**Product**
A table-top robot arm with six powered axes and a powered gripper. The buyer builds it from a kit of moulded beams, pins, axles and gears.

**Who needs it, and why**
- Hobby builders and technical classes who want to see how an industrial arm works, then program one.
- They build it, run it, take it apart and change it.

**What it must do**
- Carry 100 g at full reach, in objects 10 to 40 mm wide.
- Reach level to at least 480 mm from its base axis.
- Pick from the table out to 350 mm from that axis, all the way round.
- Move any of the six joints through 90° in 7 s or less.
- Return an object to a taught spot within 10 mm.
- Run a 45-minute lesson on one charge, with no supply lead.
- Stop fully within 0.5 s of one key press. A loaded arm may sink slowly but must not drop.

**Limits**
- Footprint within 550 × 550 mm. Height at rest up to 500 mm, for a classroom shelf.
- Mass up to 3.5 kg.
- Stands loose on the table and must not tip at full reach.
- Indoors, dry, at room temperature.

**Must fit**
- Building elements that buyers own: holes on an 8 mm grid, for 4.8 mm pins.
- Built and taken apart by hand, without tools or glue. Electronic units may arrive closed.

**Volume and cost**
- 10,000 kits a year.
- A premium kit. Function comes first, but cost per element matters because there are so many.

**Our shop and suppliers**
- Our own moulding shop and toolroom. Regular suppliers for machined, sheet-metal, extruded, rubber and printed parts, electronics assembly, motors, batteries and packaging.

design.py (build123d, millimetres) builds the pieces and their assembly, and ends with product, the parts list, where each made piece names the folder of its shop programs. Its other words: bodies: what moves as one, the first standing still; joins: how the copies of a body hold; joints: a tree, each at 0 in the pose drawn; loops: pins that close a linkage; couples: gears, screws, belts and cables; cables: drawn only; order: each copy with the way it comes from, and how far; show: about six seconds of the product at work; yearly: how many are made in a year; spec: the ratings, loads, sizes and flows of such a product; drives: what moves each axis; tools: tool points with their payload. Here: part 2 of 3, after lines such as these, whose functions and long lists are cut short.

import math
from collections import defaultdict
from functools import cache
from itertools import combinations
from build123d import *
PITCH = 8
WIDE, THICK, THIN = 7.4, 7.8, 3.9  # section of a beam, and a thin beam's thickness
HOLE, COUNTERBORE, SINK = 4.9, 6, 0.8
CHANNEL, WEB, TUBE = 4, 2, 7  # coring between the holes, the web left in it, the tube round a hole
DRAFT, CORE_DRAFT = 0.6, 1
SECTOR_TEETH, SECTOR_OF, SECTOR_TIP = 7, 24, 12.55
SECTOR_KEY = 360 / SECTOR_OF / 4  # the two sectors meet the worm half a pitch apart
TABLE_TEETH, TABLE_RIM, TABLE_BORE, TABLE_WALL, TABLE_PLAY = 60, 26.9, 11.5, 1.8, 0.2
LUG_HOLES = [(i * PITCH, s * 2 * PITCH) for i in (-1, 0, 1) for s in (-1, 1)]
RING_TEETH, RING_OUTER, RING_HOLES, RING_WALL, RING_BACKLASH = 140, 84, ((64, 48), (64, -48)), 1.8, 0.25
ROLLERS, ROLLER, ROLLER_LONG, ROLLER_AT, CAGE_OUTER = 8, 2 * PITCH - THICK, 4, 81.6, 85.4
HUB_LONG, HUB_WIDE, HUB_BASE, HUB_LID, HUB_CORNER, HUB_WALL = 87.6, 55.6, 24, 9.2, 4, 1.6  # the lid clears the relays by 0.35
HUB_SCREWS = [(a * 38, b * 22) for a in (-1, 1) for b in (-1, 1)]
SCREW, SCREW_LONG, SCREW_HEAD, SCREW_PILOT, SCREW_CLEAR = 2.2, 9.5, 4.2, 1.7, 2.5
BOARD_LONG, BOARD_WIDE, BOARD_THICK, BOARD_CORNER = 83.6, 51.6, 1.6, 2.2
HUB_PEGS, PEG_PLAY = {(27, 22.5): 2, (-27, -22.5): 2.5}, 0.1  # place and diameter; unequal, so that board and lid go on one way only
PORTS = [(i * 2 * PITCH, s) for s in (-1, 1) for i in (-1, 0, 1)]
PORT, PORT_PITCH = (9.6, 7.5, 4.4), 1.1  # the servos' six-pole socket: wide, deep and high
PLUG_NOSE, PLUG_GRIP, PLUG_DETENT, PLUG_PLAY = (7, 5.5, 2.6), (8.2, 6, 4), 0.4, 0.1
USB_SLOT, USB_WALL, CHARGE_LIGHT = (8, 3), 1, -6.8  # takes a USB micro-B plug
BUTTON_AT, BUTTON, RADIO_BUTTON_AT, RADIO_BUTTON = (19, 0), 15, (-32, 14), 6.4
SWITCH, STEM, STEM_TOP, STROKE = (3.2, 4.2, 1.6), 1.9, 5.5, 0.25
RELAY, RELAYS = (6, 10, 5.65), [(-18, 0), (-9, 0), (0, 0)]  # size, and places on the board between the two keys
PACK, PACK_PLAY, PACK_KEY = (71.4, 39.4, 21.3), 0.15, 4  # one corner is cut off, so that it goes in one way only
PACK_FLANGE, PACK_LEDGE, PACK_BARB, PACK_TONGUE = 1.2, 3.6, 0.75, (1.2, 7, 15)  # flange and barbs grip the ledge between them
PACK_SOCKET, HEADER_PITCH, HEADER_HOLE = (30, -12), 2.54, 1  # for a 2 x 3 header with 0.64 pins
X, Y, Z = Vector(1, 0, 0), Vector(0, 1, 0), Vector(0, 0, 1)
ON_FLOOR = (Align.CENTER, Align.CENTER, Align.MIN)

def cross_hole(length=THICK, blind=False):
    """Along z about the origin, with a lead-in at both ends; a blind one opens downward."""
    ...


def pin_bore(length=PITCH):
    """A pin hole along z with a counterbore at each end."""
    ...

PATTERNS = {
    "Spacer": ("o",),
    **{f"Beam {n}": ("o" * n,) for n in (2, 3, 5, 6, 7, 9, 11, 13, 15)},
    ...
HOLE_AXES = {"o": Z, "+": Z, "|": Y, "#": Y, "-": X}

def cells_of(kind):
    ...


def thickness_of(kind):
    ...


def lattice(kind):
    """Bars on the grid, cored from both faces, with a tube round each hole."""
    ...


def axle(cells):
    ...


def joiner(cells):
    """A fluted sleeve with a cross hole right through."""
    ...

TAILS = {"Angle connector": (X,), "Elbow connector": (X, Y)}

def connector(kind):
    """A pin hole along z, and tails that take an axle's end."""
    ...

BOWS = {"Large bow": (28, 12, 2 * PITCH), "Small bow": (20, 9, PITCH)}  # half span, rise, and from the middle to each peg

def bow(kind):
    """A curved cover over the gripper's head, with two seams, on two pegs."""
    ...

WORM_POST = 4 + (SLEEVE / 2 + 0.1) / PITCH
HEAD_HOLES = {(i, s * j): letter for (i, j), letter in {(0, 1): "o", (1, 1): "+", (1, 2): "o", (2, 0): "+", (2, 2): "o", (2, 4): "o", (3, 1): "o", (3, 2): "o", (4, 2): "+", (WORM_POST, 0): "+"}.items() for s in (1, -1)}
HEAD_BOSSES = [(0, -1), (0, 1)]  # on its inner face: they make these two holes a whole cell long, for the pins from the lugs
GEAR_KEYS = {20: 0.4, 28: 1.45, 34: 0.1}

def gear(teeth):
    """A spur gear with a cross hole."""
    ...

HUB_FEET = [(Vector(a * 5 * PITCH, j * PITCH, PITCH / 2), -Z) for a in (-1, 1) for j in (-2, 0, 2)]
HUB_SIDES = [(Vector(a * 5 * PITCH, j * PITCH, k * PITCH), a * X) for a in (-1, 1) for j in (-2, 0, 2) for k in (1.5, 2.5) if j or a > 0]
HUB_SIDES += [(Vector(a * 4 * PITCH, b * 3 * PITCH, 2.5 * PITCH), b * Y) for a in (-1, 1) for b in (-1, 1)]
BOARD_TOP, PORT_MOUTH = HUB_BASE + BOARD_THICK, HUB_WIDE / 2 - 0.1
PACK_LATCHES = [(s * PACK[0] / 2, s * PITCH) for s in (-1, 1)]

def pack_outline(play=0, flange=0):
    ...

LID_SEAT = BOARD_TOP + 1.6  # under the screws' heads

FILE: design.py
def lid_wells():
    """For the screws' heads."""
    with BuildPart() as room, Locations(*[(x, y, LID_SEAT) for x, y in HUB_SCREWS]):
        Cone(HOLE / 2 - 0.1, HOLE / 2, HUB_BASE + HUB_LID - LID_SEAT, align=ON_FLOOR)
    return room.part


def lid_ports():
    """Notches for the six sockets, and the relief that thins the wall before the USB socket."""
    with BuildPart() as room:
        with BuildSketch(Plane.XY.offset(HUB_BASE)):
            with Locations(*[(x, s * HUB_WIDE / 2) for x, s in PORTS]):
                Rectangle(PORT[0] + 0.6, 2 * HUB_WALL + 1)
            with Locations((USB_WALL + HUB_WALL - HUB_LONG / 2, 0)):
                Rectangle(2 * HUB_WALL, USB_SLOT[0] + 2)
        extrude(amount=BOARD_THICK + PORT[2] + 0.15, taper=CORE_DRAFT)
    return room.part


USB_AT = Vector(-HUB_LONG / 2, 0, BOARD_TOP + 1.4)


def lid_slots():
    """For the USB plug and the charge light."""
    with BuildPart() as room:
        with BuildSketch(Plane.YZ.offset(USB_AT.X)), Locations((0, USB_AT.Z)):
            RectangleRounded(*USB_SLOT, 1)
            with Locations((CHARGE_LIGHT, 0)):
                Circle(0.7)
        extrude(amount=HUB_WALL + 0.2)
    return room.part.solids()


@cache
def make_hub_board():
    with BuildPart() as part:
        with BuildSketch():
            RectangleRounded(BOARD_LONG, BOARD_WIDE, BOARD_CORNER)
            with Locations(*HUB_SCREWS):
                Circle(SCREW_CLEAR / 2, mode=Mode.SUBTRACT)
            for spot, peg in HUB_PEGS.items():
                with Locations(spot):
                    Circle((peg + PEG_PLAY) / 2, mode=Mode.SUBTRACT)
        extrude(amount=BOARD_THICK)
    return part.part


# ---------------------------------------------------------------- bought parts
@cache
def make_screw():
    with BuildPart() as part:
        with BuildSketch(Plane.XZ):
            Polygon((0, -SCREW_LONG), (0.2, -SCREW_LONG), (SCREW / 2, 1.76 - SCREW_LONG), (SCREW / 2, 0), (SCREW_HEAD / 2, 0), (SCREW_HEAD / 2, 1.06), (1.4, 1.83), (0, 1.83), align=None)
        revolve(axis=Axis.Z)
        with Locations((0, 0, 1.83)):
            Box(2.2, 0.5, 2, mode=Mode.SUBTRACT)
            Box(0.5, 2.2, 2, mode=Mode.SUBTRACT)
    return part.part


@cache
def make_battery_pack():
    """Two lithium-ion cells in a case, with a sprung tongue at each end and funnelled sockets on top for the board's header. z = 0 is the hub's underside."""
    thick, wide, long = PACK_TONGUE
    with BuildPart() as part:
        with BuildSketch(Plane.XY.offset(0.1)):
            add(pack_outline())
        extrude(amount=PACK[2] - 0.1)
        chamfer(part.edges().group_by(Axis.Z)[-1], 0.6)
        with BuildSketch(Plane.XY.offset(0.1)):
            add(pack_outline(flange=PACK_FLANGE))
        extrude(amount=PACK_FLANGE)
        for x, y in PACK_LATCHES:
            out = math.copysign(1, x)
            with Locations((x - out * thick, y, 0)):
                Box(2 * thick - 0.4, wide + 1.6, long, align=ON_FLOOR, mode=Mode.SUBTRACT)
            with Locations((x, y, 0)):
                Box(thick, wide + 1.6, long, align=ON_FLOOR, mode=Mode.SUBTRACT)
            with BuildSketch(Plane.XZ.offset(-y)):
                tongue = [(-thick, 0.1), (0, 0.1), (0, PACK_LEDGE + 0.02), (PACK_BARB, PACK_LEDGE + 0.02), (PACK_BARB, PACK_LEDGE + 0.4), (0, PACK_LEDGE + 2.4), (0, long), (-thick, long)]
                Polygon(*[(x + out * u, z) for u, z in tongue][:: int(out)], align=None)
            extrude(amount=wide / 2, both=True)
        with Locations((*PACK_SOCKET, PACK[2])), GridLocations(HEADER_PITCH, HEADER_PITCH, 2, 3):
            CounterSinkHole(HEADER_HOLE / 2, HEADER_HOLE + 0.1, 7, 60)
    return part.part


@cache
def make_switch():
    with BuildPart() as part:
        Box(*SWITCH, align=ON_FLOOR)
        with Locations((0, 0, SWITCH[2])):
            Hole(STEM / 2 + 0.03, 1 + STROKE)
    return part.part


@cache
def make_switch_stem():
    with BuildPart() as part, Locations((0, 0, SWITCH[2] - 1)):
        Cylinder(STEM / 2, STEM_TOP - SWITCH[2] + 1, align=ON_FLOOR)
    return part.part


@cache
def make_relay():
    """Two changeover contacts, each of which shorts a motor while the coil is off."""
    with BuildPart() as part:
        Box(*RELAY, align=ON_FLOOR)
        chamfer(part.edges().group_by(Axis.Z)[-1], 0.3)
    return part.part


NOSE_FLOOR = 0.7


def plug_nose(play):
    """Along -y from the socket's mouth. One lower corner is cut off, as its key."""
    x, low, high = PLUG_NOSE[0] / 2 + play, NOSE_FLOOR - play, NOSE_FLOOR + PLUG_NOSE[2] + play
    with BuildPart() as part:
        with BuildSketch(Plane.XZ):
            Polygon((-x, low), (x - 1, low), (x, low + 1), (x, high), (-x, high), align=None)
        extrude(amount=PLUG_NOSE[1] + play)
    return part.part


@cache
def make_port_socket():
    """Its mouth lies in the lid's outer face at y = 0; an apron closes the notch before the board's edge."""
    wide, deep, high = PORT
    with BuildPart() as part:
        Box(wide, deep, high, align=(Align.CENTER, Align.MAX, Align.MIN))
        Box(wide, PORT_MOUTH - BOARD_WIDE / 2 - 0.2, BOARD_THICK - 0.2, align=(Align.CENTER, Align.MAX, Align.MAX))
        add(plug_nose(PLUG_PLAY), mode=Mode.SUBTRACT)
        chamfer(part.faces().sort_by(Axis.Y)[-1].inner_wires()[0].edges(), 0.3)
        with Locations((0, -PLUG_NOSE[1] / 2, high)):
            Box(3.4, 1.9, 3, mode=Mode.SUBTRACT)
    return part.part


@cache
def make_plug():
    """A lead's keyed plug. A detent on a springy bridge clicks into the socket's window, and a pull on the grip frees it."""
    top, middle = NOSE_FLOOR + PLUG_NOSE[2], -PLUG_NOSE[1] / 2
    with BuildPart() as part:
        Box(*PLUG_GRIP, align=(Align.CENTER, Align.MIN, Align.MIN))
        fillet(part.edges().filter_by(Axis.Y), 0.8)
        add(plug_nose(0))
        with BuildSketch(Plane.YZ):
            Polygon((middle - 0.9, top), (middle + 1, top), (middle + 0.5, top + PLUG_PLAY + PLUG_DETENT), (middle + 0.1, top + PLUG_PLAY + PLUG_DETENT), align=None)
        extrude(amount=1.5, both=True)
        with Locations((0, middle, top - 0.8)):
            Box(PLUG_NOSE[0], PLUG_NOSE[1] - 1, 0.6, mode=Mode.SUBTRACT)
    return part.part


def sockets(holes):
    return [Plane(spot, z_dir=way) * pin_bore(PITCH + 0.02) for spot, way in holes]


def cell(i, j, k):
    return Vector(i, j, k) * PITCH


SIDES = (-1, 1)
# Large servo: the output lies along z through the origin, the case runs along -x.
SERVO_SEAM, SEAM_STEP, SERVO_DISC, SERVO_SHAFT, SERVO_COLLAR = -2.5 * PITCH, 1.6, 23.4, 7.6, 1.2
SERVO_HOLES = [(cell(i, 2 * b, c), c * Z) for i in (0, -4, -6) for b in SIDES for c in SIDES]
SERVO_HOLES += [(cell(i, 2 * b, c), b * Y) for i in (1, -1, -5, -7) for b in SIDES for c in SIDES]
SERVO_HOLES += [(cell(i, 2 * b, 0), way) for i, way in ((1, X), (-7, -X)) for b in SIDES]


def between_tubes(pockets, holes):
    """Pockets in a case that leave a tube round each of its holes."""
    with BuildPart() as part:
        add(pockets)
        for spot, way in holes:
            with Locations(Plane(spot, z_dir=way)):
                Cylinder(TUBE / 2 - 0.1, PITCH, mode=Mode.SUBTRACT)
    return part.part


def block(size, spot):
    return Pos(spot) * Solid.make_box(*size, Plane(Vector(size) / -2))


def collar_on(face):
    """Round the output, behind the disc."""
    return Solid.make_cylinder(SERVO_DISC / 2, SERVO_COLLAR, Plane.XY.offset(face))


@cache
def servo_case():
    pockets = [block((2 * PITCH, 6, CHANNEL), cell(i, 2.5 * b, c)) for i in (0, -6) for b in SIDES for c in SIDES]
    pockets += [block((2 * PITCH, CHANNEL, 6), cell(-5, 2 * b, 1.5 * c)) for b in SIDES for c in SIDES]
    pockets += [block((CHANNEL, 6, 2 * PITCH), cell(i, 2.5 * b, 0)) for i in (1, -7) for b in SIDES]
    with BuildPart() as part:
        with Locations(cell(-3, 0, 0)):
            Box(9 * PITCH - 0.2, 5 * PITCH - 0.2, 3 * PITCH - 0.2)
        fillet(part.edges().filter_by(Axis.Y), 3.6)
        add(collar_on(1.5 * PITCH - 0.1))
        add(between_tubes(pockets, SERVO_HOLES), mode=Mode.SUBTRACT)
        with Locations(*[cell(i, 2.5 * b, 0) for i in (-0.5, -5.5) for b in SIDES]):
            Box(2 * PITCH - 0.6, 1.2, PITCH - 0.4, mode=Mode.SUBTRACT)
        with Locations(*[cell(-7.2, 0, 1.5 * c) for c in SIDES]):
            Box(PITCH, 3 * PITCH, 3, mode=Mode.SUBTRACT)
        add(sockets(SERVO_HOLES), mode=Mode.SUBTRACT)
        Cylinder(SERVO_SHAFT / 2 + 0.1, 4 * PITCH, mode=Mode.SUBTRACT)
    return part.part


def shell_of(case, region, mode):
    """The part of a case inside a region, or outside it."""
    with BuildPart() as part:
        add(case)
        add(region, mode=mode)
    return part.part


def stepped(plane, wide, step):
    """What lies beyond a seam that drops by a step in its middle; the plane's x runs along the seam, and its y leads beyond."""
    far, half = 10 * PITCH, wide / 2
    with BuildPart() as region:
        with BuildSketch(plane):
            Polygon((-far, 0), (-half - step, 0), (-half, -step), (half, -step), (half + step, 0), (far, 0), (far, far), (-far, far), align=None)
        extrude(amount=far, both=True)
    return region.part


def servo_seam():
    return stepped(Plane((SERVO_SEAM, 0, 0), x_dir=-Y, z_dir=Z), 3.5 * PITCH, SEAM_STEP)


@cache
def make_servo_head():
    return shell_of(servo_case(), servo_seam(), Mode.INTERSECT)


@cache
def make_servo_body():
    return shell_of(servo_case(), servo_seam(), Mode.SUBTRACT)


def output_disc(shaft):
    """A disc with four pin holes in lobes and a cross hole, on a shaft that runs so far back from z = 12."""
    back, front = 1.5 * PITCH + 0.1, 2.5 * PITCH - 0.1
    with BuildPart() as part:
        with Locations((0, 0, back + SERVO_COLLAR)):
            Cylinder(SERVO_DISC / 2, THICK - SERVO_COLLAR - 2.4, align=ON_FLOOR)
        with BuildSketch(Plane.XY.offset(front)):
            Circle(SERVO_DISC / 2 - 1.2)
            with PolarLocations(PITCH, 4):
                Circle(SERVO_DISC / 2 - PITCH - 0.1)
        extrude(amount=-2.4)
        with Locations((0, 0, back - shaft)):
            Cylinder(SERVO_SHAFT / 2, shaft + SERVO_COLLAR, align=ON_FLOOR)
        with Locations(cell(0, 0, 2)), PolarLocations(PITCH, 4):
            add(pin_bore(), mode=Mode.SUBTRACT)
        with Locations((0, 0, (front + back - shaft) / 2)):
            add(cross_hole(shaft + THICK), mode=Mode.SUBTRACT)
    return part.part


@cache
def make_servo_disc():
    return output_disc(3 * PITCH)


# Small servo: as the large one, five cells long and three wide.
SMALL_SEAM = -2.5 * PITCH
SMALL_HOLES = [(cell(i, b, c), b * Y) for i, c in ((0, 1), (0, -1), (-2, -1)) for b in SIDES]
SMALL_HOLES += [(cell(-3, b, c), c * Z) for b in SIDES for c in SIDES] + [(cell(-3, b, 0), -X) for b in SIDES]


@cache
def make_small_servo_case():
    with BuildPart() as part:
        with Locations((SMALL_SEAM, 0, 0)):
            Box(4 * PITCH - 0.1, 3 * PITCH - 0.2, 3 * PITCH - 0.2, align=(Align.MIN, Align.CENTER, Align.CENTER))
        fillet(part.edges().filter_by(Axis.Z).group_by(Axis.X)[-1], 3.6)
        add(collar_on(1.5 * PITCH - 0.1))
        add(sockets(SMALL_HOLES), mode=Mode.SUBTRACT)
        with Locations((0, 0, PITCH / 2 - 0.2)):
            Cylinder(SERVO_SHAFT / 2 + 0.1, 2 * PITCH, align=ON_FLOOR, mode=Mode.SUBTRACT)
    return part.part


@cache
def make_small_servo_end():
    """A plate with four tubes and two rings, and a slot in which the case shows."""
    with BuildPart() as part:
        with Locations((SMALL_SEAM, 0, 0)):
            Box(PITCH / 2, 3 * PITCH - 0.4, 3 * PITCH - 0.2, align=(Align.MAX, Align.CENTER, Align.CENTER))
        with Locations(*[cell(-3, b, 1.03 * c) for b in SIDES for c in SIDES]):
            Cylinder(WIDE / 2, WIDE - 0.1)
        with Locations(*[Plane(cell(-3, b, 0), z_dir=-X) for b in SIDES]):
            Cylinder(WIDE / 2, THICK)
        with Locations(cell(-3, 0, 0)):
            Box(PITCH, WIDE, 1.4, mode=Mode.SUBTRACT)
        add(sockets(SMALL_HOLES), mode=Mode.SUBTRACT)
    return part.part


@cache
def make_small_servo_disc():
    return output_disc(PITCH)


# Inline motor: the output looks along +z from the first of its eight cells; the hump lies on +x.
MOTOR_SEAM, MOTOR_HUMP = -2.5 * PITCH, (3.6, 15, 4.75 * PITCH)
MOTOR_HOLES = [(cell(a, b, -k), b * Y) for k in (0, 1, 4, 5, 7) for a in SIDES for b in SIDES]


@cache
def motor_case():
    high, wide, long = MOTOR_HUMP
    with BuildPart() as hump:
        with Locations((1.5 * PITCH - 0.1, 0, -4 * PITCH)):
            Box(high, wide, long, align=(Align.MIN, Align.CENTER, Align.CENTER))
        fillet(hump.edges().filter_by(Axis.Z).group_by(Axis.X)[-1], high - 0.2)
        with Locations((1.5 * PITCH - 0.1 + high, 0, -4 * PITCH)):
            Box(0.6, 0.5, long, mode=Mode.SUBTRACT)
    with BuildPart() as part:
        with Locations(cell(0, 0, -3.5)):
            Box(3 * PITCH - 0.2, 3 * PITCH - 0.2, 8 * PITCH - 0.2)
        fillet(part.edges().filter_by(Axis.Y), 3.6)
        add(hump.part)
        add(between_tubes([block((3 * PITCH, PITCH, 2 * PITCH), cell(0, 1.5 * b, -7.2)) for b in SIDES], MOTOR_HOLES), mode=Mode.SUBTRACT)
        add(sockets(MOTOR_HOLES), mode=Mode.SUBTRACT)
        Cylinder(SERVO_SHAFT / 2 + 0.1, PITCH + 0.4, mode=Mode.SUBTRACT)
    return part.part


def motor_seam():
    return block((6 * PITCH,) * 3, (0, 0, MOTOR_SEAM + 3 * PITCH))


@cache
def make_motor_front():
    return shell_of(motor_case(), motor_seam(), Mode.INTERSECT)


@cache
def make_motor_rear():
    return shell_of(motor_case(), motor_seam(), Mode.SUBTRACT)


@cache
def make_motor_output():
    with BuildPart() as part:
        Cylinder(SERVO_SHAFT / 2, THICK)
        add(cross_hole(), mode=Mode.SUBTRACT)
    return part.part


# Colour sensor: a cube of three cells that looks along +z. It stands on its +y side, and two latches of its face show in windows on the other.
SENSOR_SEAM, SENSOR_EYE, SENSOR_LATCH = 0.6 * PITCH, 15, (2.4, 3.6)
SENSOR_HOLES = [(cell(a, b, -1), -Z) for a in SIDES for b in SIDES] + [(cell(a, 1, 0), Y) for a in SIDES]
BALL_HOLE = (cell(-1, -1, 0), -Y)


@cache
def sensor_case(latched=True):
    with BuildPart() as part:
        Box(3 * PITCH - 0.4, 3 * PITCH - 0.2, 3 * PITCH - 0.2)
        fillet(part.edges().filter_by(Axis.Z), 3)
        fillet(part.edges().group_by(Axis.Z)[-1], 1.2)
        add(between_tubes([block((4 * PITCH, 3, PITCH), cell(0, -1.5, -1.2))], SENSOR_HOLES), mode=Mode.SUBTRACT)
        add(sockets(SENSOR_HOLES if latched else [*SENSOR_HOLES, BALL_HOLE]), mode=Mode.SUBTRACT)
        if latched:
            with Locations(*[cell(0.9 * a, -1.5, 0) for a in SIDES]):
                Box(SENSOR_LATCH[0], 1.2, SENSOR_LATCH[1], mode=Mode.SUBTRACT)
        with BuildSketch(Plane.XY.offset(1.5 * PITCH)):
            RectangleRounded(SENSOR_EYE, SENSOR_EYE, 4)
        extrude(amount=-4, mode=Mode.SUBTRACT)
    return part.part


def sensor_seam(latched=True):
    with BuildPart() as region:
        add(stepped(Plane((0, 0, SENSOR_SEAM), x_dir=Y, z_dir=X), 1.25 * PITCH, SEAM_STEP if latched else 0.8))
        if latched:
            add([block((SENSOR_LATCH[0] + 0.6, 1.2, PITCH), cell(0.9 * a, -1.35, 0.2)) for a in SIDES])
    return region.part


@cache
def make_sensor_face():
    return shell_of(sensor_case(), sensor_seam(), Mode.INTERSECT)


@cache
def make_sensor_body():
    return shell_of(sensor_case(), sensor_seam(), Mode.SUBTRACT)


@cache
def make_shoulder_sensor_face():
    return shell_of(sensor_case(False), sensor_seam(False), Mode.INTERSECT)


@cache
def make_shoulder_sensor_body():
    """It has a pin hole on top, for the ball's stand."""
    return shell_of(sensor_case(False), sensor_seam(False), Mode.SUBTRACT)


@cache
def make_sensor_eye():
    """A ring light round a sunken lens."""
    face = 1.5 * PITCH - 0.3
    with BuildPart() as part:
        with BuildSketch(Plane.XY.offset(1.5 * PITCH - 4)):
            RectangleRounded(SENSOR_EYE, SENSOR_EYE, 4)
        extrude(amount=3.7)
        with BuildSketch(Plane.XZ):
            Polygon((0, face), (0, face - 2.4), (2.2, face - 2.4), (3.2, face - 0.4), (4.4, face - 0.4), (4.6, face - 1.2), (5.4, face - 1.2), (5.6, face), align=None)
        revolve(axis=Axis.Z, mode=Mode.SUBTRACT)
    return part.part


# ---------------------------------------------------------------- the sizes that the kit holds
def make_angle_connector():
    return connector("Angle connector")


def make_axle_2():
    return axle(2)


def make_axle_3():
    return axle(3)


def make_axle_4():
    return axle(4)


def make_axle_5():
    return axle(5)


def make_axle_7():
    return axle(7)


def make_axle_8():
    return axle(8)


def make_axle_9():
    return axle(9)


def make_axle_10():
    return axle(10)


def make_axle_11():
    return axle(11)


def make_axle_12():
    return axle(12)


def make_beam_2():
    return lattice("Beam 2")


def make_beam_3():
    return lattice("Beam 3")


def make_beam_5():
    return lattice("Beam 5")


def make_beam_6():
    return lattice("Beam 6")


def make_beam_7():
    return lattice("Beam 7")


def make_beam_9():
    return lattice("Beam 9")


def make_beam_11():
    return lattice("Beam 11")


def make_beam_13():
    return lattice("Beam 13")


def make_beam_15():
    return lattice("Beam 15")


def make_bearing_block():
    return lattice("Bearing block")


def make_brace():
    return lattice("Brace")


def make_corner_3x3():
    return lattice("Corner 3x3")


def make_corner_5x5():
    return lattice("Corner 5x5")


def make_crank_block():
    return lattice("Crank block")


def make_cross_beam_3():
    return lattice("Cross beam 3")


def make_cross_beam_7():
    return lattice("Cross beam 7")


def make_cross_beam_9():
    return lattice("Cross beam 9")


def make_cross_beam_11():
    return lattice("Cross beam 11")


def make_cross_beam_13():
    return lattice("Cross beam 13")


def make_cross_block_2():
    return lattice("Cross block 2")


def make_cross_block_4():
    return lattice("Cross block 4")


def make_double_cross_block():
    return lattice("Double cross block")


def make_elbow_connector():
    return connector("Elbow connector")


def make_frame_3x19():
    return lattice("Frame 3x19")


def make_frame_5x7():
    return lattice("Frame 5x7")


def make_frame_5x9():
    return lattice("Frame 5x9")


def make_frame_7x11():
    return lattice("Frame 7x11")


def make_gear_8():
    return gear(8)


def make_gear_11():
    return gear(11)


def make_gear_12():
    return gear(12)


def make_gear_20():
    return gear(20)


def make_gear_24():
    return gear(24)


def make_gear_28():
    return gear(28)


def make_gear_36():
    return gear(36)


def make_gear_52():
    return gear(52)


def make_half_round():
    return lattice("Half round")


def make_joiner_2():
    return joiner(2)


def make_joiner_3():
    return joiner(3)


def make_large_bow():
    return bow("Large bow")


def make_quarter_3x3():
    return lattice("Quarter 3x3")


def make_quarter_3x5():
    return lattice("Quarter 3x5")


def make_small_bow():
    return bow("Small bow")


def make_spacer():
    return lattice("Spacer")


def make_star_beam():
    return lattice("Star beam")


def make_tee_beam():
    return lattice("Tee beam")


def make_thin_beam_3():
    return lattice("Thin beam 3")


def make_thin_beam_7():
    return lattice("Thin beam 7")


def make_thin_fingertip():
    return lattice("Thin fingertip")


def make_thin_link():
    return lattice("Thin link")


# ---------------------------------------------------------------- building: pieces, stages, shafts
COLOURS = {"black": "#161616", "lime": "#b4d41c", "white": "#f0eeea", "yellow": "#e9b91c", "light grey": "#c8c9c6", "grey": "#9da2a6", "dark grey": "#62666a", "azure": "#55bcd4",
           "red": "#b3171c", "blue": "#1657b0", "green": "#14804a", "magenta": "#96206e", "tan": "#d2bc8a", "brown": "#6b3a24"}
PLACES = defaultdict(list)  # piece: where its copies stand
PIECES, STAGES, JOINTS, JOINS, AXES = [], [], [], [], {}
ORIGIN = Vector()


def grid(i, j, k):
    """The middle of a cell; layer 0 lies on the table."""
    return Vector(i, j, k + 0.5) * PITCH


def listed(vector):
    return [round(v, 4) + 0 for v in vector]


def holes_of(kind):
    """Middle, axis, o or +, and length of each hole that takes a pin or an axle."""
    if kind in PATTERNS:
        length = lambda letter: PITCH / 2 if thickness_of(kind) == THIN and letter in "o+" else PITCH
        return [(cell(i, j, 0), HOLE_AXES[letter], "+" if letter in "+#" else "o", length(letter)) for (i, j), letter in cells_of(kind).items() if letter != "="]
    pin_holes = lambda holes: [(spot, way, "o", PITCH) for spot, way in holes]
    table = {
        "Turntable ring": pin_holes((Vector(x, y, PITCH), Y) for x, y in LUG_HOLES),
        "Quarter rack": [(Vector(*spot), Z, "+", PITCH) for spot in RING_HOLES],
        **{kind: [(ORIGIN, Z, "o", PITCH)] + [(way * PITCH, way, "+", PITCH) for way in ways] for kind, ways in TAILS.items()},
        "Head plate": [(cell(i, j, boss / 4), Z, letter, PITCH / (2 - boss)) for (i, j), letter in HEAD_HOLES.items() for boss in [(i, j) in HEAD_BOSSES]],
        "Hub base": pin_holes(HUB_SIDES) + [(spot, way, "+", PITCH) for spot, way in HUB_FEET],
        "Servo head": pin_holes(h for h in SERVO_HOLES if h[0].X > SERVO_SEAM),
        "Servo body": pin_holes(h for h in SERVO_HOLES if h[0].X < SERVO_SEAM),
        "Servo disc": [(cell(0, 0, 0.5), Z, "+", 4 * PITCH)],
        "Small servo case": pin_holes(h for h in SMALL_HOLES if h[0].X > SMALL_SEAM),
        "Small servo end": pin_holes(h for h in SMALL_HOLES if h[0].X < SMALL_SEAM),
        "Small servo disc": [(cell(0, 0, 1.5), Z, "+", 2 * PITCH)],
        "Motor front": pin_holes(h for h in MOTOR_HOLES if h[0].Z > MOTOR_SEAM),
        "Motor rear": pin_holes(h for h in MOTOR_HOLES if h[0].Z < MOTOR_SEAM),
        "Sensor body": pin_holes(SENSOR_HOLES),
        "Shoulder sensor body": pin_holes([*SENSOR_HOLES, BALL_HOLE]),
        "Gear 34": [(cell(0, 0, 1), Z, "+", PITCH)],
        "Bevel wheel": [(cell(0, 0, 1), Z, "+", 3 * PITCH)],
    }
    table["Turntable hub"] = table["Turntable ring"]
    keyed = {"Half bush": 0.5, "Joiner 2": 2, "Joiner 3": 3, "Worm": 2, **dict.fromkeys(("Bush", "Clip", "Grip pad", "Round brick", "Round tile", "Motor output", "Mitre gear", "Bevel pinion", "Worm sector"), 1)}
    if kind in keyed or kind.startswith("Gear") and kind not in table:
        return [(ORIGIN, Z, "+", keyed.get(kind, 1) * PITCH)]
    return table.get(kind, [])


def shanks_of(kind):
    """What goes into holes, along the piece's z: where it stands on x, from, to."""
    *words, cells = kind.lower().split()
    if words[-1:] == ["axle"] and cells.isdigit():
        return [(0, -int(cells) * PITCH / 2, int(cells) * PITCH / 2)]
    spans = {"Pin": (-1, 1), "Axle pin": (-1, 1), "Long pin": (-1, 2), "Long axle pin": (-1, 2), "Short pin": (-1, 0.5), "Stop pin": (0, 2), "Flush pin": (0, 3), **dict.fromkeys(("Cap", "Ball", "Stud pin"), (-1, 0))}
    if kind in spans:
        return [(0, *(PITCH * end for end in spans[kind]))]
    return [(s * BOWS[kind][2], -PITCH / 2, 0) for s in SIDES] if kind in BOWS else []


def line_of(spot, axis):
    """Names the line of a hole along x, y or z, and gives the place on it."""
    n = max(range(3), key=lambda n: abs(tuple(axis)[n]))
    return (n, *(round(v, 1) + 0 for m, v in enumerate(spot) if m != n)), tuple(spot)[n]


class Socket:
    def __init__(self, piece, spot, axis, form, length):
        self.piece, self.spot, self.form, self.length, self.shank = piece, spot, form, length, None
        self.line, self.along = line_of(spot, axis)


class Piece:
    """One copy of a kind, in a colour, with its own z and x turned as given."""

    def __init__(self, kind, colour, origin, z=Z, x=None, body=None):
        self.kind, self.colour, self.origin, self.z, self.body = kind, colour, origin, z, body
        self.x = x if x is not None else X if abs(z.X) < 0.5 else Y

    def point(self, local):
        return self.origin + self.way(local)

    def way(self, local):
        return self.x * local.X + self.z.cross(self.x) * local.Y + self.z * local.Z

    def place(self):
        title = f"{self.kind} {self.colour}" if self.colour else self.kind
        PLACES[title].append(Plane(self.origin, x_dir=self.x, z_dir=self.z).location)
        self.name = f"{title}-{len(PLACES[title])}"
        self.holes = [Socket(self, self.point(spot), self.way(axis), form, length) for spot, axis, form, length in holes_of(self.kind)]
        PIECES.append(self)


class Stage:
    """A group that is built aside, step by step. turn: it is described pointing along -x, and stands turned so far about z."""

    def __init__(self, name, body, turn=0):
        self.name, self.body, self.turn, self.steps, self.pieces = name, body, turn, [], []
        STAGES.append(self)

    def put(self, way, *items, then=None, pins=2, to="", first=2 * PITCH):
        """Each item (a piece, a list of pieces that are one bought unit, or a stage) comes from way, or from then and the last stretch from way.
        It gets so many pins into each neighbour that it lands on, of those whose names start with to."""
        turned = lambda vector: vector.rotate(Axis.Z, self.turn) if self.turn and vector is not None else vector
        for item in items:
            new = item.pieces if isinstance(item, Stage) else item if isinstance(item, list) else [item]
            for piece in [] if isinstance(item, Stage) else new:
                piece.origin, piece.x, piece.z, piece.body = turned(piece.origin), turned(piece.x), turned(piece.z), piece.body or self.body
                piece.place()
            self.steps.append({"item": item, "new": list(new), "old": list(self.pieces), "way": turned(way), "then": turned(then), "first": first, "count": pins, "to": to, "pins": []})
            self.pieces += new
        return self

    def order(self):
        steps = []
        for step in self.steps:
            if isinstance(step["item"], Stage):
                steps.append({"group": step["item"].name, "steps": step["item"].order()})
            names = ["@" + step["item"].name] if isinstance(step["item"], Stage) else [piece.name for piece in step["new"]]
            if not step["old"]:
                steps.append({"put": names})
                continue
            out = step["then"] or step["way"]
            far = max(p.origin.dot(out) + reach_of(p, out) for p in step["old"]) - min(p.origin.dot(out) - reach_of(p, -out) for p in step["new"])
            far = max(round(far), 2 * PITCH)
            move = {"path": [listed(step["way"] * step["first"]), listed(out * far)]} if step["then"] else {"from": listed(out), "travel": far}
            if step["pins"]:
                steps.append({"put": [piece.name for piece in step["pins"]], **move})
            steps.append({"put": names, **move})
        return steps


def reach_of(piece, way):
    """How far a piece stands out from its origin, at most."""
    ends = [hole.spot for hole in piece.holes] + [piece.point(Vector(x, 0, z)) for x, *span in shanks_of(piece.kind) for z in span]
    return max([(spot - piece.origin).dot(way) for spot in ends] + [0]) + (RING_OUTER if piece.kind == "Cage" else 3.5 * PITCH)

def fit_pins():
    """Pins stand where the holes of a new piece face those of an old one, as far apart as the free holes allow."""
    lines = defaultdict(list)
    for piece in PIECES:
        for hole in piece.holes:
            lines[hole.line].append(hole)

    def filled(piece):
        for x, start, end in shanks_of(piece.kind):
            (line, a), (_, b) = (line_of(piece.point(Vector(x, 0, z)), piece.z) for z in (start, end))
            yield from (hole for hole in lines[line] if min(max(a, b), hole.along + hole.length / 2) - max(min(a, b), hole.along - hole.length / 2) > 2)

    for piece in PIECES:
        for hole in filled(piece):
            hole.shank = piece
    seams, wanted = [], defaultdict(int)
    for time, step in sorted(((PIECES.index(step["new"][-1]), step) for stage in STAGES for step in stage.steps if step["count"]), key=lambda pair: pair[0]):
        old, facing = set(step["old"]), defaultdict(list)
        for hole in (hole for piece in step["new"] for hole in piece.holes):
            sense = round(tuple(step["way"])[hole.line[0]], 3)
            for other in lines[hole.line] if abs(sense) == 1 else ():
                meets = abs((hole.along - other.along) * sense - (hole.length + other.length) / 2) < 0.1
                if meets and other.piece in old and other.piece.body == hole.piece.body and other.piece.kind.startswith(step["to"]):
                    facing[hole.piece, other.piece].append((hole, other))
                    wanted[hole] += 1
                    wanted[other] += 1
        seams += [(step, pairs) for pairs in facing.values()]
    made = []
    for step, pairs in sorted(seams, key=lambda seam: len(seam[1])):
        plain = lambda hole: hole.form == "o" and hole.length == PITCH
        held = [pair for pair in pairs if pair[0].shank and pair[0].shank is pair[1].shank and "pin" in pair[0].shank.kind.lower()]
        free = [pair for pair in pairs if not pair[0].shank and not pair[1].shank and any(map(plain, pair))]
        longer = [pair for pair in pairs if all(map(plain, pair)) and sum(not hole.shank for hole in pair) == 1 and any(hole.shank in made and hole.shank.kind == "Pin" for hole in pair)]
        spread = lambda chosen: sum((a[0].spot - b[0].spot).length for a, b in combinations(chosen + tuple(held), 2)) - sum(3 * wanted[hole] + 9 * bool(hole.shank) for pair in chosen for hole in pair)
        for hole, other in max(combinations(free + longer, max(min(step["count"] - len(held), len(free + longer)), 0)), key=spread):
            seam = other.spot + step["way"] * other.length / 2
            if piece := hole.shank or other.shank:  # a pin that ends here becomes a long one, set at its upper seam, or else at the earlier
                middle = hole if hole.shank else other
                if seam.Z > piece.origin.Z if abs(step["way"].Z) > 0.9 else comes_first(step, piece.step):
                    piece.step["pins"].remove(piece)
                    piece.step, piece.origin = step, seam
                    step["pins"].append(piece)
                piece.kind, piece.colour, piece.z = "Long pin", "black", (middle.spot - piece.origin).normalized()
            else:
                odd = next((end for end in (hole, other) if not plain(end)), None)
                kind, colour = ("Pin", "lime" if hole.piece.colour == other.piece.colour == "lime" else "black") if not odd else ("Axle pin", "blue") if odd.form == "+" else ("Short pin", "grey")
                piece = Piece(kind, colour, seam, (odd.spot - seam).normalized() * (-1 if odd.form == "+" else 1) if odd else step["way"], body=hole.piece.body)
                piece.step = step
                step["pins"].append(piece)
                made.append(piece)
            hole.shank = other.shank = piece
    for piece in made:
        piece.place()
    for piece in PIECES:
        for hole in filled(piece):
            through = 0 < (hole.spot - piece.origin).dot(piece.z) < shanks_of(piece.kind)[0][2] - PITCH or piece.kind == "Stud pin"  # lips lie in a shank's last hole only
            if hole.piece.body == piece.body and (hole.form == "+" or piece.kind == "Axle pin" or not piece.kind.startswith("Axle")):
                JOINS.append([piece.name, hole.piece.name, "snap" if "pin" in piece.kind.lower() and hole.form == "o" and not through else "press"])


def comes_first(step, other):
    """Whether a step is done before another: inside the group that the other puts, or earlier in the same one."""
    return set(step["new"] + step["old"]) < set(other["new"] + other["old"])


def count(a, b):
    return round((b - a).length / PITCH) + 1


def beam(colour, a, b, holes, kind="Beam"):
    """From cell a to cell b, its first hole along holes."""
    a, b = grid(*a), grid(*b)
    return Piece(f"{kind} {count(a, b)}", colour, a, holes, (b - a).normalized())


def cross_beam(colour, a, b, holes):
    return beam(colour, a, b, holes, "Cross beam")


def flat(kind, colour, corner, x, y):
    return Piece(kind, colour, grid(*corner), x.cross(y), x)


def rod(kind, colour, a, b, x=None, body=None):
    """An axle or joiner that fills the cells from a to b."""
    a, b = (grid(*end) if isinstance(end, tuple) else end for end in (a, b))
    return Piece(f"{kind} {count(a, b)}", colour, (a + b) / 2, (b - a).normalized(), x, body)


def single(kind, colour, spot, z, x=None):
    return Piece(kind, colour, grid(*spot), z, x)


def pushed(kind, colour, spot, way):
    """A long pin, stop pin or flush pin that is pushed from way through the cell spot and on."""
    return Piece(kind, colour, grid(*spot) + way * PITCH / 2, -way)


def topped(kind, colour, spot, way=Z):
    return Piece(kind, colour, grid(*spot) + way * THICK / 2, way)


def hinge(name, on, moves, spot, axis, **more):
    JOINTS.append({"name": name, "type": "hinge", "on": on, "moves": moves, "at": listed(spot), "axis": listed(axis), **more})
    AXES[name] = axis


def teeth_of(piece, crossed):
    """crossed: its mate's axis lies across its own."""
    return {"Turntable ring": TABLE_TEETH, "Quarter rack": RING_TEETH, "Bevel wheel": 36 if crossed else 20}.get(piece.kind) or (int(piece.kind[5:]) if piece.kind.startswith("Gear") else 12)


MESHES = []


class Shaft:
    """A body that turns on its own hinge. Its first gear is set in mesh with mate, and a twin of it if there is one, and follows the mate's hinge."""

    def __init__(self, name, on, axis, kind, colour, spot, mate, drive=None, sense=1, skip=0, face=1, twin=None):
        self.name, self.axis, centre = name, axis, grid(*spot)
        drive = drive or mate.body
        self.gear = Piece(kind, colour, centre, axis * face, body=name)
        mate_axis = AXES[drive]
        mine, theirs = (teeth_of(piece, abs(axis.dot(mate_axis)) < 0.5) for piece in (self.gear, mate))
        toward = lambda gap, about: (gap - about * gap.dot(about)).normalized()
        bearing = lambda a, b, about: math.degrees(math.atan2(a.cross(b).dot(about), a.dot(b)))
        key = lambda piece, teeth, about: 0 if (piece.kind, teeth) == ("Bevel wheel", 36) else GEAR_KEYS.get(teeth, 0) * piece.z.dot(about)
        turns, tooth = [], 360 / mine
        for other in (twin or mate, mate):
            inward, outward = toward(other.origin - centre, axis) * (-1 if other.kind == "Quarter rack" else 1), toward(centre - other.origin, mate_axis)
            together = math.copysign(1, axis.cross(inward).dot(mate_axis.cross(outward)))
            phase = (bearing(other.x, outward, mate_axis) - key(other, theirs, mate_axis)) * theirs / 360
            turns.append(bearing(self.gear.x, inward, axis) - key(self.gear, mine, axis) - (together * phase + 0.5 + skip) * tooth)
        self.off_twin = math.remainder(turns[0] - turns[1], tooth)
        turn = turns[1] + self.off_twin / 2
        self.x = self.gear.x = self.gear.x.rotate(Axis(ORIGIN, axis), turn)
        hinge(name, on, name, centre, axis)
        MESHES.append((name, drive, sense * together * theirs / mine, self.gear, mate))

    def key(self, kind, colour, spot, face=1):
        return Piece(kind, colour, grid(*spot), self.axis * face, self.x, self.name)

    def rod(self, kind, colour, a, b):
        return rod(kind, colour, a, b, self.x, self.name)

    def spindle(self, colour, a, b, *pieces):
        """Its axle with pieces threaded on, the innermost first, each from the nearer end."""
        stem = self.rod("Axle", colour, a, b)
        stage = Stage(self.name + " spindle", self.name).put(Z, stem)
        for piece in sorted(pieces, key=lambda piece: (piece.origin - stem.origin).length):
            stage.put(self.axis * math.copysign(1, (piece.origin - stem.origin).dot(self.axis)), piece, pins=0)
        return stage


def out_of_mesh(piece, mate):
    gap = piece.origin - mate.origin
    return (gap - piece.z * gap.dot(piece.z)).normalized()


def turntable(name, spot, ring_side, ring_holes, hub_holes, ring_body, hub_body):
    """Its two halves snapped together; each has its lugs' holes along the way given."""
    hub = Piece("Turntable hub", "grey", grid(*spot), -ring_side, hub_holes.cross(-ring_side), hub_body)
    ring = Piece("Turntable ring", "black", grid(*spot), ring_side, ring_holes.cross(ring_side), ring_body)
    stage = Stage(name + " turntable", None).put(ring_side, hub, ring)
    JOINS.append([ring.name, hub.name, "snap"])
    stage.ring = ring
    return stage


def unit(kinds, spot, z, x, shaft=None):
    """The parts of a bought servo, motor or sensor; the last turns with the shaft."""
    parts = [Piece(kind, None, grid(*spot), z, x) for kind in kinds]
    if shaft:
        parts[-1].x, parts[-1].body = shaft.x, shaft.name
    return parts


SERVO, SMALL_SERVO = ("Servo head", "Servo body", "Servo disc"), ("Small servo case", "Small servo end", "Small servo disc")
MOTOR, SENSOR = ("Motor front", "Motor rear", "Motor output"), ("Sensor body", "Sensor face", "Sensor eye")
SHOULDER_SENSOR = ("Shoulder sensor body", "Shoulder sensor face", "Sensor eye")


def hub(name, body, underside, up, long, ports):
    """A hub with its board, sockets, relays, keys, lid and pack, and a plug in each of the ports named."""
    frame = Piece("Hub base", "yellow", underside, up, long)
    on = lambda kind, colour, *spot, x=long: Piece(kind, colour, frame.point(Vector(*spot)), up, x)
    in_port = lambda kind, n: on(kind, None, PORTS[n][0], PORTS[n][1] * PORT_MOUTH, BOARD_TOP, x=long * PORTS[n][1])
    board, pack, jacks = on("Hub board", None, 0, 0, HUB_BASE), on("Battery pack", None, 0, 0, 0), [in_port("Port socket", n) for n in range(len(PORTS))]
    relays = [on("Relay", None, x, y, BOARD_TOP) for x, y in RELAYS]
    stage = Stage(name + " hub", body).put(up, frame, board, *jacks, *relays)
    JOINS.extend([part.name, board.name, "solder"] for part in jacks + relays)
    for button, spot in (("Hub button", BUTTON_AT), ("Radio button", RADIO_BUTTON_AT)):
        switch, stem, key = (on(kind, colour, *spot, BOARD_TOP) for kind, colour in (("Switch", None), ("Switch stem", None), (button, "white")))
        stem.body = key.body = f"{name} {button.lower()}"
        stage.put(up, [switch, stem], key)
        JOINS.extend([[switch.name, board.name, "solder"], [stem.name, key.name, "press"]])
        JOINTS.append({"name": key.body, "type": "slide", "on": body, "moves": key.body, "at": listed(key.origin), "axis": listed(-up), "range": [0, STROKE], "holds_by": [switch.name, stem.name]})
    stage.put(up, on("Hub lid", "white", 0, 0, 0), *[on("Screw", None, x, y, LID_SEAT) for x, y in HUB_SCREWS]).put(-up, pack)
    JOINS.append([pack.name, frame.name, "snap"])
    stage.plugs = {n: in_port("Plug", n) for n in ports}
    for n, plug in stage.plugs.items():
        stage.put(plug.way(Y), plug)
        JOINS.append([plug.name, jacks[n].name, "snap"])
    return stage


def clip(name, colour, spot, hole, fork):
    CLIPS[name] = single("Clip", colour, spot, hole, fork)
    return CLIPS[name]


# ---------------------------------------------------------------- the robot, in cells: i along x, j along y, k up. The arm points along -x.
RING, SHOULDER, ELBOW_SERVO, ELBOW, ARM = 7, 18, 36, 44, 46  # layers of the base rollers and of the level axes
ROLL, BEND, TOOL = -15, -26, -37  # where the roll bearing, the bend axis and the tool bearing lie along the arm
BRACE_TOP, BRACE_FOOT = (-11, 6), (-23, 1)  # thirteen cells apart
RUNGS = {2: (("Joiner", "black"), ("Bush", "lime")), 4: (("Bush", "black"), ("Joiner", "lime")), 6: (("Joiner", "lime"), ("Bush", "lime")),
         8: (("Joiner", "lime"), ("Bush", "black")), 10: (("Bush", "lime"), ("Joiner", "black"))}  # by hole, from the middle brace outward
FINGER_LEAN, FINGER_LINK = 4, 7  # degrees inward, and cells from pivot to tip
HOME_MARK = (("Bush", "black"), ("Round brick", "black"), ("Round tile", "red"))
GRIP_RANGE = [-7.8, 18]  # of a finger, from shut to wide open
SHOULDER_SKIP, ELBOW_SKIP, ROLL_SKIP = -1, 1, 1  # teeth by which twin pinions are set on, so that both meet their common driver
PAYLOAD = 0.1

hinge("base", "base", "turret", grid(0, 0, RING), Z, range=[-180, 180])
hinge("shoulder", "turret", "upper arm", grid(0, 0, SHOULDER), Y, range=[-45, 45])
hinge("elbow", "upper arm", "forearm", grid(0, 0, ELBOW), Y, range=[-45, 60])  # lower down the forearm meets the elbow's servos
hinge("roll", "forearm", "roll body", grid(ROLL, 0, ARM), X, range=[-180, 180])
hinge("bend", "roll body", "wrist", grid(BEND, 0, ARM), Y, range=[-90, 90])
hinge("tool", "wrist", "head", grid(TOOL, 0, ARM), X, range=[-180, 180])
SIDE_NAMES = {-1: "near", 1: "far"}
MOTORS, SENSORS, CLIPS, LOOPS = defaultdict(list), {}, {}, []


def outrigger(turn):
    """Three long frames on a lime foot, with a ladder of braces up to the ring. The one under the arm has the white home brace."""
    middle = "white" if turn == 0 else "lime"
    stage = Stage(f"outrigger {turn}", "base", turn).put(Z, flat("Frame 3x19", "black", (-26, -1, 1), X, Y))
    for s in SIDES:
        flank = Stage(f"flank {turn} {SIDE_NAMES[s]}", "base", turn).put(Z, flat("Frame 3x19", "black", (-26, 3 * s, 1), X, s * Y), beam("lime", (-19, 4 * s, 1), (-15, 4 * s, 1), Y))
        flank.put(-s * Y, *[pushed("Long pin", "blue", (i, 3 * s, 1), -s * Y) for i in (-19, -15)])
        stage.put(s * Y, Piece("Brace", "lime", grid(-12, 2 * s, 1), Y, -X), flank)
        stand = Stage(f"stand {turn} {SIDE_NAMES[s]}", "base", turn).put(-s * Y, flat("Corner 5x5", "black", (-11, 6 * s, 1), -X, Z), beam("black", (-11, 5 * s, 2), (-11, 5 * s, 6), Y))
        stage.put(s * Y, stand)
    toe = Stage(f"toe {turn}", "base", turn).put(X, beam("lime", (-26, -4, 0), (-26, 4, 0), X))
    toe.put(-X, *[beam(middle if j == 0 else "lime", (-27, j, 0), (-27, j, 1), X) for j in (-4, 0, 4)], *[beam("lime", (-27, s, 0), (-27, 3 * s, 0), X) for s in SIDES])
    stage.put(-X, toe)
    stage.put(-Z, flat("Frame 7x11", "lime", (-28, -5, 0), Y, X), *[cross_beam("lime", (-21, 5 * s, 0), (-13, 5 * s, 0), Y) for s in SIDES])
    stage.put(Z, *[beam(colour, (-12, -5, k), (-12, 5, k), Z) for k, colour in ((2, "black"), (3, "lime"), (4, "black"))], pins=2)
    stage.put(Z, *[single("Bush", middle if j == 0 else "lime", (-25, j, 1), Y) for j in (-4, 0, 4)])
    stage.put(Y, rod("Axle", "black", (-25, -5, 1), (-25, 5, 1)))

    top, foot = (grid(i, 0, k) for i, k in (BRACE_TOP, BRACE_FOOT))
    down = (foot - top).normalized()
    spot = lambda hole, j: top + down * hole * PITCH + Y * j * PITCH
    ladder = Stage(f"ladder {turn}", "base", turn).put(Y, Piece("Brace", middle, top, Y, down))
    ladder.put(Y, *[rod("Axle", "blue" if hole in (4, 10) else "grey", spot(hole, -4), spot(hole, 4), down) for hole in RUNGS])
    for s in SIDES:
        for hole, sleeves in RUNGS.items():
            j = 0.5
            for kind, colour in sleeves:
                long = 2 if kind == "Joiner" else 1
                ladder.put(s * Y, Piece("Joiner 2" if long == 2 else kind, colour, spot(hole, s * (j + long / 2)), Y, down))
                j += long
        ladder.put(s * Y, Piece("Brace", "lime", spot(0, 4 * s), Y, down))
    stage.put(Z, ladder, *[rod("Joiner", "black", spot(0, s), spot(0, 3 * s), down) for s in SIDES])
    stage.put(Y, rod("Axle", "grey", spot(0, -5), spot(0, 5), down), rod("Axle", "black", foot - Y * 5 * PITCH, foot + Y * 5 * PITCH, down))
    return stage


def base():
    """The pedestal, its outriggers, the lower ring and the pivot that holds the turret down."""
    stage = Stage("robot", "base")

    def all_round(way, *makers):
        for make in makers:
            for stage.turn in (0, 90, 180, 270):
                stage.put(way, make())
        stage.turn = 0

    corner = lambda kind, colour, k: lambda: flat(kind, colour, (-6, -6, k), -X, -Y)
    tie = lambda i, k: lambda: beam("black", (i, -6, k), (i, 6, k), Z)
    all_round(Z, corner("Corner 5x5", "black", 1), tie(-9, 2))
    all_round(Z, corner("Corner 3x3", "black", 2), tie(-10, 2))
    stage.put(-Z, *[outrigger(turn) for turn in (0, 90, 180, 270)])
    all_round(-Z, corner("Corner 3x3", "lime", 0), *[lambda s=s: beam("lime", (-15, 6 * s, 0), (-9, 6 * s, 0), Z) for s in SIDES])
    all_round(Z, corner("Corner 3x3", "lime", 3), tie(-9, 3))
    stage.put(Z, Piece("Brace", "black", grid(-8, 10, 3), Z, X))
    all_round(Z, corner("Corner 3x3", "black", 4), tie(-9, 4))
    all_round(Z, corner("Corner 5x5", "black", 5))
    stage.put(Z, rod("Axle", "black", grid(-8, 10, 2.8), grid(-8, 10, 5.8)), *[single(kind, colour, (-8, 10, k), Z) for k, (kind, colour) in enumerate(HOME_MARK, 4)])
    all_round(Z, lambda: beam("black", (-9, -1, 5), (-9, 1, 5), Z))  # under the middle of each rack
    stage.put(Z, *[flat("Frame 3x19", "black", (2 * s, -9, 5), Y, s * X) for s in SIDES])
    pivot = turntable("base", (0, 0, RING), Z, Y, Y, "turret", "base")
    for s in SIDES:
        for k, pivot.body in ((RING - 1, "base"), (RING + 1, "turret")):
            pivot.put(s * Y, cross_beam("black", (-3, 3 * s, k), (3, 3 * s, k), Y))
    stage.put(Z, pivot)
    racks = [single("Quarter rack", "black", (0, 0, RING - 1), Z, way) for way in (X, Y, -X, -Y)]
    cage = Piece("Cage", "black", grid(0, 0, RING), body="cage")
    stage.put(Z, *racks, cage)
    hinge("cage", "base", "cage", cage.origin, Z)
    stage.rollers = []
    for n in range(ROLLERS):
        out = X.rotate(Axis.Z, n * 360 / ROLLERS)
        roller = Piece("Roller", "grey", cage.origin + out * ROLLER_AT, out, Z, f"roller {n + 1}")
        hinge(roller.body, "cage", roller.body, roller.origin, out)
        stage.put(Z, roller).rollers.append(roller)
    stage.racks = racks
    return stage


def deck(stage):
    """The upper ring and the deck, with the base drive (12:20, 12:140) and three sensors."""
    stage.body = "turret"
    pinion = Shaft("base pinion", "turret", Z, "Gear 12", "black", (8, 0, RING - 1), stage.racks[0], "base", sense=-1)
    wheel = pinion.key("Gear 20", "tan", (8, 0, RING))
    motor = Shaft("base motor", "turret", Z, "Gear 12", "black", (6, 0, RING), wheel)
    stage.put(Z, pinion.spindle("grey", (8, 0, 6), (8, 0, 10), pinion.gear, wheel), motor.spindle("black", (6, 0, 7), (6, 0, 10), motor.gear))
    stage.upper_racks = [single("Quarter rack", "black", (0, 0, RING + 1), -Z, way) for way in (X, Y, -X, -Y)]
    stage.put(Z, *stage.upper_racks)
    rear = Stage("pinion bearer", "turret").put(-Z, beam("black", (8, -6, 9), (8, 6, 9), Z), beam("black", (8, -1, 8), (8, 1, 8), Z))
    stage.put(Z, rear, pinion.key("Bush", "grey", (8, 0, 10)), beam("black", (-8, -6, 9), (-8, 6, 9), Z))
    for s in SIDES:
        edge = Stage(f"deck edge {SIDE_NAMES[s]}", "turret").put(s * Y, *[cross_beam("black", (-3, j * s, 9), (3, j * s, 9), Y) for j in (9, 10)])
        stage.put(Z, beam("black", (-6, 8 * s, 9), (6, 8 * s, 9), Z), *[beam("black", (-7, j * s, 9), (7, j * s, 9), Z) for j in (2, 3, 6)], edge)
        stage.put(Z, *[pushed("Long pin", "blue", (i, 3 * s, 9), Z) for i in (-2, 0, 2)])  # they tie the deck to the pivot
    stage.put(Z, *[beam("black", (i, -7, 10), (i, 7, 10), Z) for i in (-6, -4, -2)])
    for s in SIDES:
        stage.put(Z, *[beam("black", (i, 3 * s, 10), (i, 9 * s, 10), Z) for i in (0, 2)], *[beam("black", (i, 3 * s, 10), (i, 7 * s, 10), Z) for i in (4, 6)])
        stage.put(Z, *[beam("lime", (-3, j * s, k), (3, j * s, k), Z) for j, k in ((10, 10), (7, 11))])
        for way in SIDES:
            stage.put(Z, *[flat("Quarter 3x5", colour, (4 * way, 8 * s, k), way * X, s * Y) for k, colour in ((10, "lime"), (11, "black"))])
            stage.put(Z, beam("black", (9 * way, 3 * s, 9), (10 * way, 3 * s, 9), Z))  # bears on the middle of a rack
            stage.put(Z, beam("black", (7 * way, 3 * s, 10), (11 * way, 3 * s, 10), Z))
    servo = unit(SERVO, (6, 0, 11), -Z, X, motor)
    MOTORS["base"].append(servo)
    stage.put(Z, servo)
    for s in SIDES:
        stage.put(Z, beam("black", (-10, 3 * s, 11), (4, 3 * s, 11), Z), beam("black", (5, 3 * s, 11), (11, 3 * s, 11), Z))
    SENSORS.update(down=unit(SENSOR, (-12, 0, 9), -Z, -X), front=unit(SENSOR, (-11, 0, 14), -X, Y), back=unit(SHOULDER_SENSOR, (-8, 0, 14), X, -Y))
    nose = Stage("deck nose", "turret").put(Z, SENSORS["down"], cross_beam("lime", (-11, -5, 11), (-11, 5, 11), Z))
    nose.put(Z, topped("Cap", "white", (-13, 1, 10)))
    stage.put(Z, *[beam("lime", (-11, 5 * s, 10), (-7, 5 * s, 10), Z) for s in SIDES], nose)
    for s in SIDES:
        foot = Stage(f"brace foot {SIDE_NAMES[s]}", "turret").put(s * Y, cross_beam("black", (-11, 3 * s, 12), (-5, 3 * s, 12), Y), beam("black", (-11, 4 * s, 12), (-5, 4 * s, 12), Y))
        stage.put(Z, foot)
    eyes = Stage("deck sensors", "turret").put(-X, SENSORS["back"], SENSORS["front"], pins=4)
    stage.put(Z, beam("black", (-11, -2, 12), (-11, 2, 12), Z), *[beam("black", (-8, -2, k), (-8, 2, k), Z) for k in (10, 11, 12)], eyes)
    stage.put(Z, beam("black", (-8, 0, 16), (-8, 1, 16), Z), topped("Ball", "lime", (-8, 0, 16)))
    for s in SIDES:
        stage.put(Z, single("Spacer", "black", (8, 5 * s, 10), Z), pushed("Long axle pin", "dark grey", (8, 5 * s, 10), Z), clip(f"deck {SIDE_NAMES[s]}", "red", (8, 5 * s, 11), Z, s * Y), pins=0)
        stage.put(Z, pushed("Long axle pin", "dark grey", (-4, 2 * s, 10), Z), clip(f"sensors {SIDE_NAMES[s]}", "red", (-4, 2 * s, 11), Z, -s * Y), pins=0)
    stage.put(Z, *[beam("black", (i, -5, 12), (i, 5, 12), Z) for i in (9, 11)])


def turret_hub(stage):
    """The first hub, behind the shoulder, with a clip before each of its rear ports."""
    stage.hub = hub("turret", "turret", grid(9, 0, 12.5), Z, Y, range(6))
    stage.hub.put(X, cross_beam("white", (13, -4, 15), (13, 4, 15), X))
    stage.hub.put(X, cross_beam("white", (14, -3, 15), (14, 3, 15), Z))
    stage.hub.put(Z, *[clip(f"turret {n}", colour, (14, 2 * n - 3, 16), Z, Y) for n, colour in enumerate(("red", "white", "yellow"))])
    stage.put(Z, stage.hub, then=X).put(-Y, beam("black", (11, -6, 13), (11, -6, 14), Y))


def finger(s):
    """A parallelogram. Each link is a lime beam between two thin ones; the inner one carries a sector that the worm turns."""
    side, lean = SIDE_NAMES[s], math.radians(FINGER_LEAN)
    ahead = Vector(-math.cos(lean), -s * math.sin(lean))
    inner, outer = grid(TOOL - 4, 2 * s, ARM), grid(TOOL - 3, 4 * s, ARM)
    bodies, skin = [f"{side} {part}" for part in ("finger", "stay", "tip")], 0.75 * PITCH
    along = lambda pivot, cells: pivot + ahead * cells * PITCH
    hinge("grip" if s < 0 else bodies[0], "head", bodies[0], inner, Z, **({"range": GRIP_RANGE} if s < 0 else {}))
    hinge(bodies[1], "head", bodies[1], outer, Z)
    hinge(bodies[2], bodies[0], bodies[2], along(inner, FINGER_LINK), Z)
    LOOPS.append({"between": bodies[1:], "at": listed(along(outer, FINGER_LINK)), "axis": listed(Z)})
    stage = Stage(f"{side} finger", None)
    stage.sector = Piece("Worm sector", "dark grey", inner, Z, ahead.cross(Z) * -s, bodies[0])
    links = []
    for pivot, body, middle in ((inner, bodies[0], stage.sector), (outer, bodies[1], Piece("Bush", "black", outer, Z, ahead, bodies[1]))):
        link = Stage(body + " link", body).put(Z, Piece("Thin link", "black", pivot - Z * skin, Z, ahead), Piece("Axle 3", "black", pivot, Z, ahead), *[Piece("Axle 2", "black", along(pivot, n), Z, ahead) for n in (2, 3)])
        links.append(link.put(Z, middle, Piece("Beam 6", "lime", along(pivot, 2), Z, ahead), Piece("Thin link", "black", pivot + Z * skin, Z, ahead), pins=0))
    knuckle = along(inner, FINGER_LINK)
    tip = lambda up: Piece("Thin fingertip", "black", knuckle + X * PITCH + Z * skin * up, Z * -s, -X, bodies[2])
    stage.put(Z, tip(-1), *[Piece("Axle 2", "black", spot, body=bodies[2]) for spot in (knuckle, knuckle - X * PITCH, along(outer, FINGER_LINK))], pins=0)
    stage.put(Z, Piece("Grip pad", "black", knuckle - X * PITCH, Z, -s * Y, bodies[2]), *links, tip(1), pins=0)
    return stage


def gripper():
    """Two plates with the fingers and the worm between them."""
    plate = lambda up: Piece("Head plate", "black", grid(TOOL - 1, 0, ARM + 1.25 * up), -up * Z, -X)
    stage = Stage("gripper", "head").put(Z, plate(-1))
    stage.put(Z, *[rod("Axle", "black", (TOOL - 2, s, ARM - 1), (TOOL - 2, s, ARM + 1)) for s in SIDES], *[single("Half bush", "grey", (TOOL - 2, s, ARM - 0.75), Z) for s in SIDES])
    post = (TOOL - 1 - WORM_POST, 0, ARM)  # the worm thrusts on it as the fingers close
    stage.put(Z, single("Axle 3", "black", post, Z), single("Joiner 2", "black", post, Z), pins=0)
    centre, key = grid(TOOL - 4, 0, ARM), -Y.rotate(Axis.X, -SECTOR_OF * (FINGER_LEAN - SECTOR_KEY))
    hinge("worm", "head", "worm", centre, X)
    stage.key = lambda kind, colour, i: Piece(kind, colour, grid(i, 0, ARM), X, key, "worm")
    stage.worm = stage.key("Worm", "grey", TOOL - 4)
    spindle = Stage("worm spindle", "head").put(X, stage.key("Axle 8", "grey", TOOL - 1), Piece("Double cross block", "black", grid(TOOL - 2, -1, ARM), Z, Y), stage.key("Bush", "grey", TOOL - 1))
    spindle.put(-X, stage.key("Half bush", "grey", TOOL - 2.75), stage.worm)
    stage.fingers = [finger(s) for s in SIDES]
    stage.put(Z, spindle, *stage.fingers, *[single("Half bush", "grey", (TOOL - 2, s, ARM + 0.75), Z) for s in SIDES], plate(1), pins=0)
    on_plate = lambda kind, colour, i, up: Piece(kind, colour, grid(i, 0, ARM + 1.25 * up) + Z * up * THIN / 2, Z * up, Y)
    stage.put(Z, on_plate("Large bow", "lime", TOOL - 3, 1), on_plate("Small bow", "black", TOOL - 4, 1))
    mark = Stage("tool mark", "head").put(-Z, rod("Axle", "black", (TOOL - 3, 0, ARM - 1.3), (TOOL - 3, 0, ARM - 4.3)), single("Half bush", "black", (TOOL - 3, 0, ARM - 1.75), Z))
    mark.put(-Z, *[single(kind, colour, (TOOL - 3, 0, ARM - 2.5 - n), -Z) for n, (kind, colour) in enumerate(HOME_MARK)])
    return stage.put(-Z, on_plate("Large bow", "lime", TOOL - 2, -1), mark)


def wrist_front():
    """The front of the wrist box with the tool turntable, its 12:60 pinion, and the gripper."""
    i = TOOL + 1
    table = turntable("tool", (TOOL, 0, ARM), -X, Z, Y, "head", "wrist")
    stage = Stage("wrist front", "wrist").put(X, flat("Frame 5x9", "black", (i, -4, ARM - 2), Y, Z)).put(-X, table, pins=0)
    for s in SIDES:
        stage.put(X, beam("black", (i, 3 * s, ARM - 1), (i, 3 * s, ARM + 1), Y), pins=0).put(s * Y, *[pushed("Flush pin", "black", (i, 4 * s, ARM + up), s * Y) for up in SIDES])
    stage.put(X, Piece("Double cross block", "black", grid(i, -1, ARM), Z, Y), *[single("Bush", "black", (i, s, ARM + up), Z) for s in SIDES for up in SIDES], pins=0)
    stage.put(Z, *[rod("Axle", "black", (i, s, ARM - 2), (i, s, ARM + 2)) for s in SIDES])
    for up in SIDES:
        stage.put(up * Z, beam("black", (i, -4, ARM + 3 * up), (i, 4, ARM + 3 * up), Z), beam("black", (i, -3, ARM + 4 * up), (i, 3, ARM + 4 * up), Z))
    stage.put(Z, topped("Cap", "white", (i, 0, ARM + 4)))
    stage.pinion = pinion = Shaft("tool pinion", "wrist", X, "Gear 12", "black", (TOOL, 4, ARM + 2), table.ring, "tool")
    stage.tool_wheel = pinion.key("Gear 20", "black", (i + 1, 4, ARM + 2))
    stage.put(-X, pinion.spindle("grey", (TOOL, 4, ARM + 2), (i + 1, 4, ARM + 2), pinion.gear)).put(X, stage.tool_wheel)
    stage.body, stage.hand = "head", gripper()
    stage.put(-X, stage.hand, pins=0)
    stage.put(Z, *[pushed("Long axle pin", "dark grey", (TOOL - 1, s, ARM + 2), Z) for s in SIDES])
    stage.put(Z, *[Piece("Thin beam 3", colour, grid(TOOL - 1, -1, ARM + k), Z, Y) for k, colour in ((2.75, "lime"), (3.25, "black"))], pins=0)
    stage.put(Z, Piece("Cap", "white", grid(TOOL - 1, 0, ARM + 3.25) + Z * THIN / 2))
    stage.grip_wheel = stage.hand.key("Gear 28", "black", i + 1)
    return stage.put(X, stage.grip_wheel)


def side_frame(name, body, first, j, block, bearing, sleeves, axle_end):
    """A lime frame from cell first back, with a block on the bend axis and a bearing beam threaded on two axles in its window."""
    stage = Stage(name, body).put(Y, flat("Frame 7x11", "lime", (first, j, ARM - 3), X, Z))
    stage.put(Y, Piece(block, "black", grid(BEND, j, ARM - 2), X, Z), beam("black", (bearing, j, ARM - 2), (bearing, j, ARM + 2), X))
    for k in (ARM - 2, ARM + 2):
        stage.put(Y, *[rod("Joiner", "black", (a, j, k), (b, j, k)) if b > a else single("Bush", "black", (a, j, k), X) for a, b in sleeves])
        stage.put(-X, rod("Axle", "black", (first, j, k), (axle_end, j, k)))
    return stage


def wrist_wall(s, front):
    """A wall of the wrist box with its lime shaft: the far one turns the tool (12:20), the near one the gripper's worm (36:28)."""
    j, first = 4 * s, TOOL + 3
    stage = side_frame(f"wrist wall {SIDE_NAMES[s]}", "wrist", first, j, "Crank block", BEND - 2, ((-33, -31), (-30, -29), (-27, -27), (-25, -25)), BEND + 3)
    stage.put(X, beam("black", (BEND + 3, j, ARM - 3), (BEND + 3, j, ARM + 3), X))
    if s > 0:
        shaft = Shaft("tool shaft", "wrist", X, "Gear 12", "black", (first - 1, j, ARM), front.tool_wheel)
    else:
        shaft = Shaft("grip shaft", "wrist", X, "Gear 36", "black", (first - 1, j, ARM), front.grip_wheel)
        stage.put(-Y, *[topped("Stud pin", "grey", (BEND + 2, j, ARM + up), -Y) for up in SIDES])
    stage.mitre = shaft.key("Mitre gear", "black", (BEND - 1, j, ARM))
    stage.put(Y, shaft.key("Bush", "lime", (first + 1, j, ARM)), *[shaft.rod("Joiner", "lime", (i, j, ARM), (i + 1, j, ARM)) for i in (first + 2, first + 4)], stage.mitre)
    return stage.put(-X, shaft.spindle("tan", (first - 2, j, ARM), (BEND - 1, j, ARM), shaft.gear))
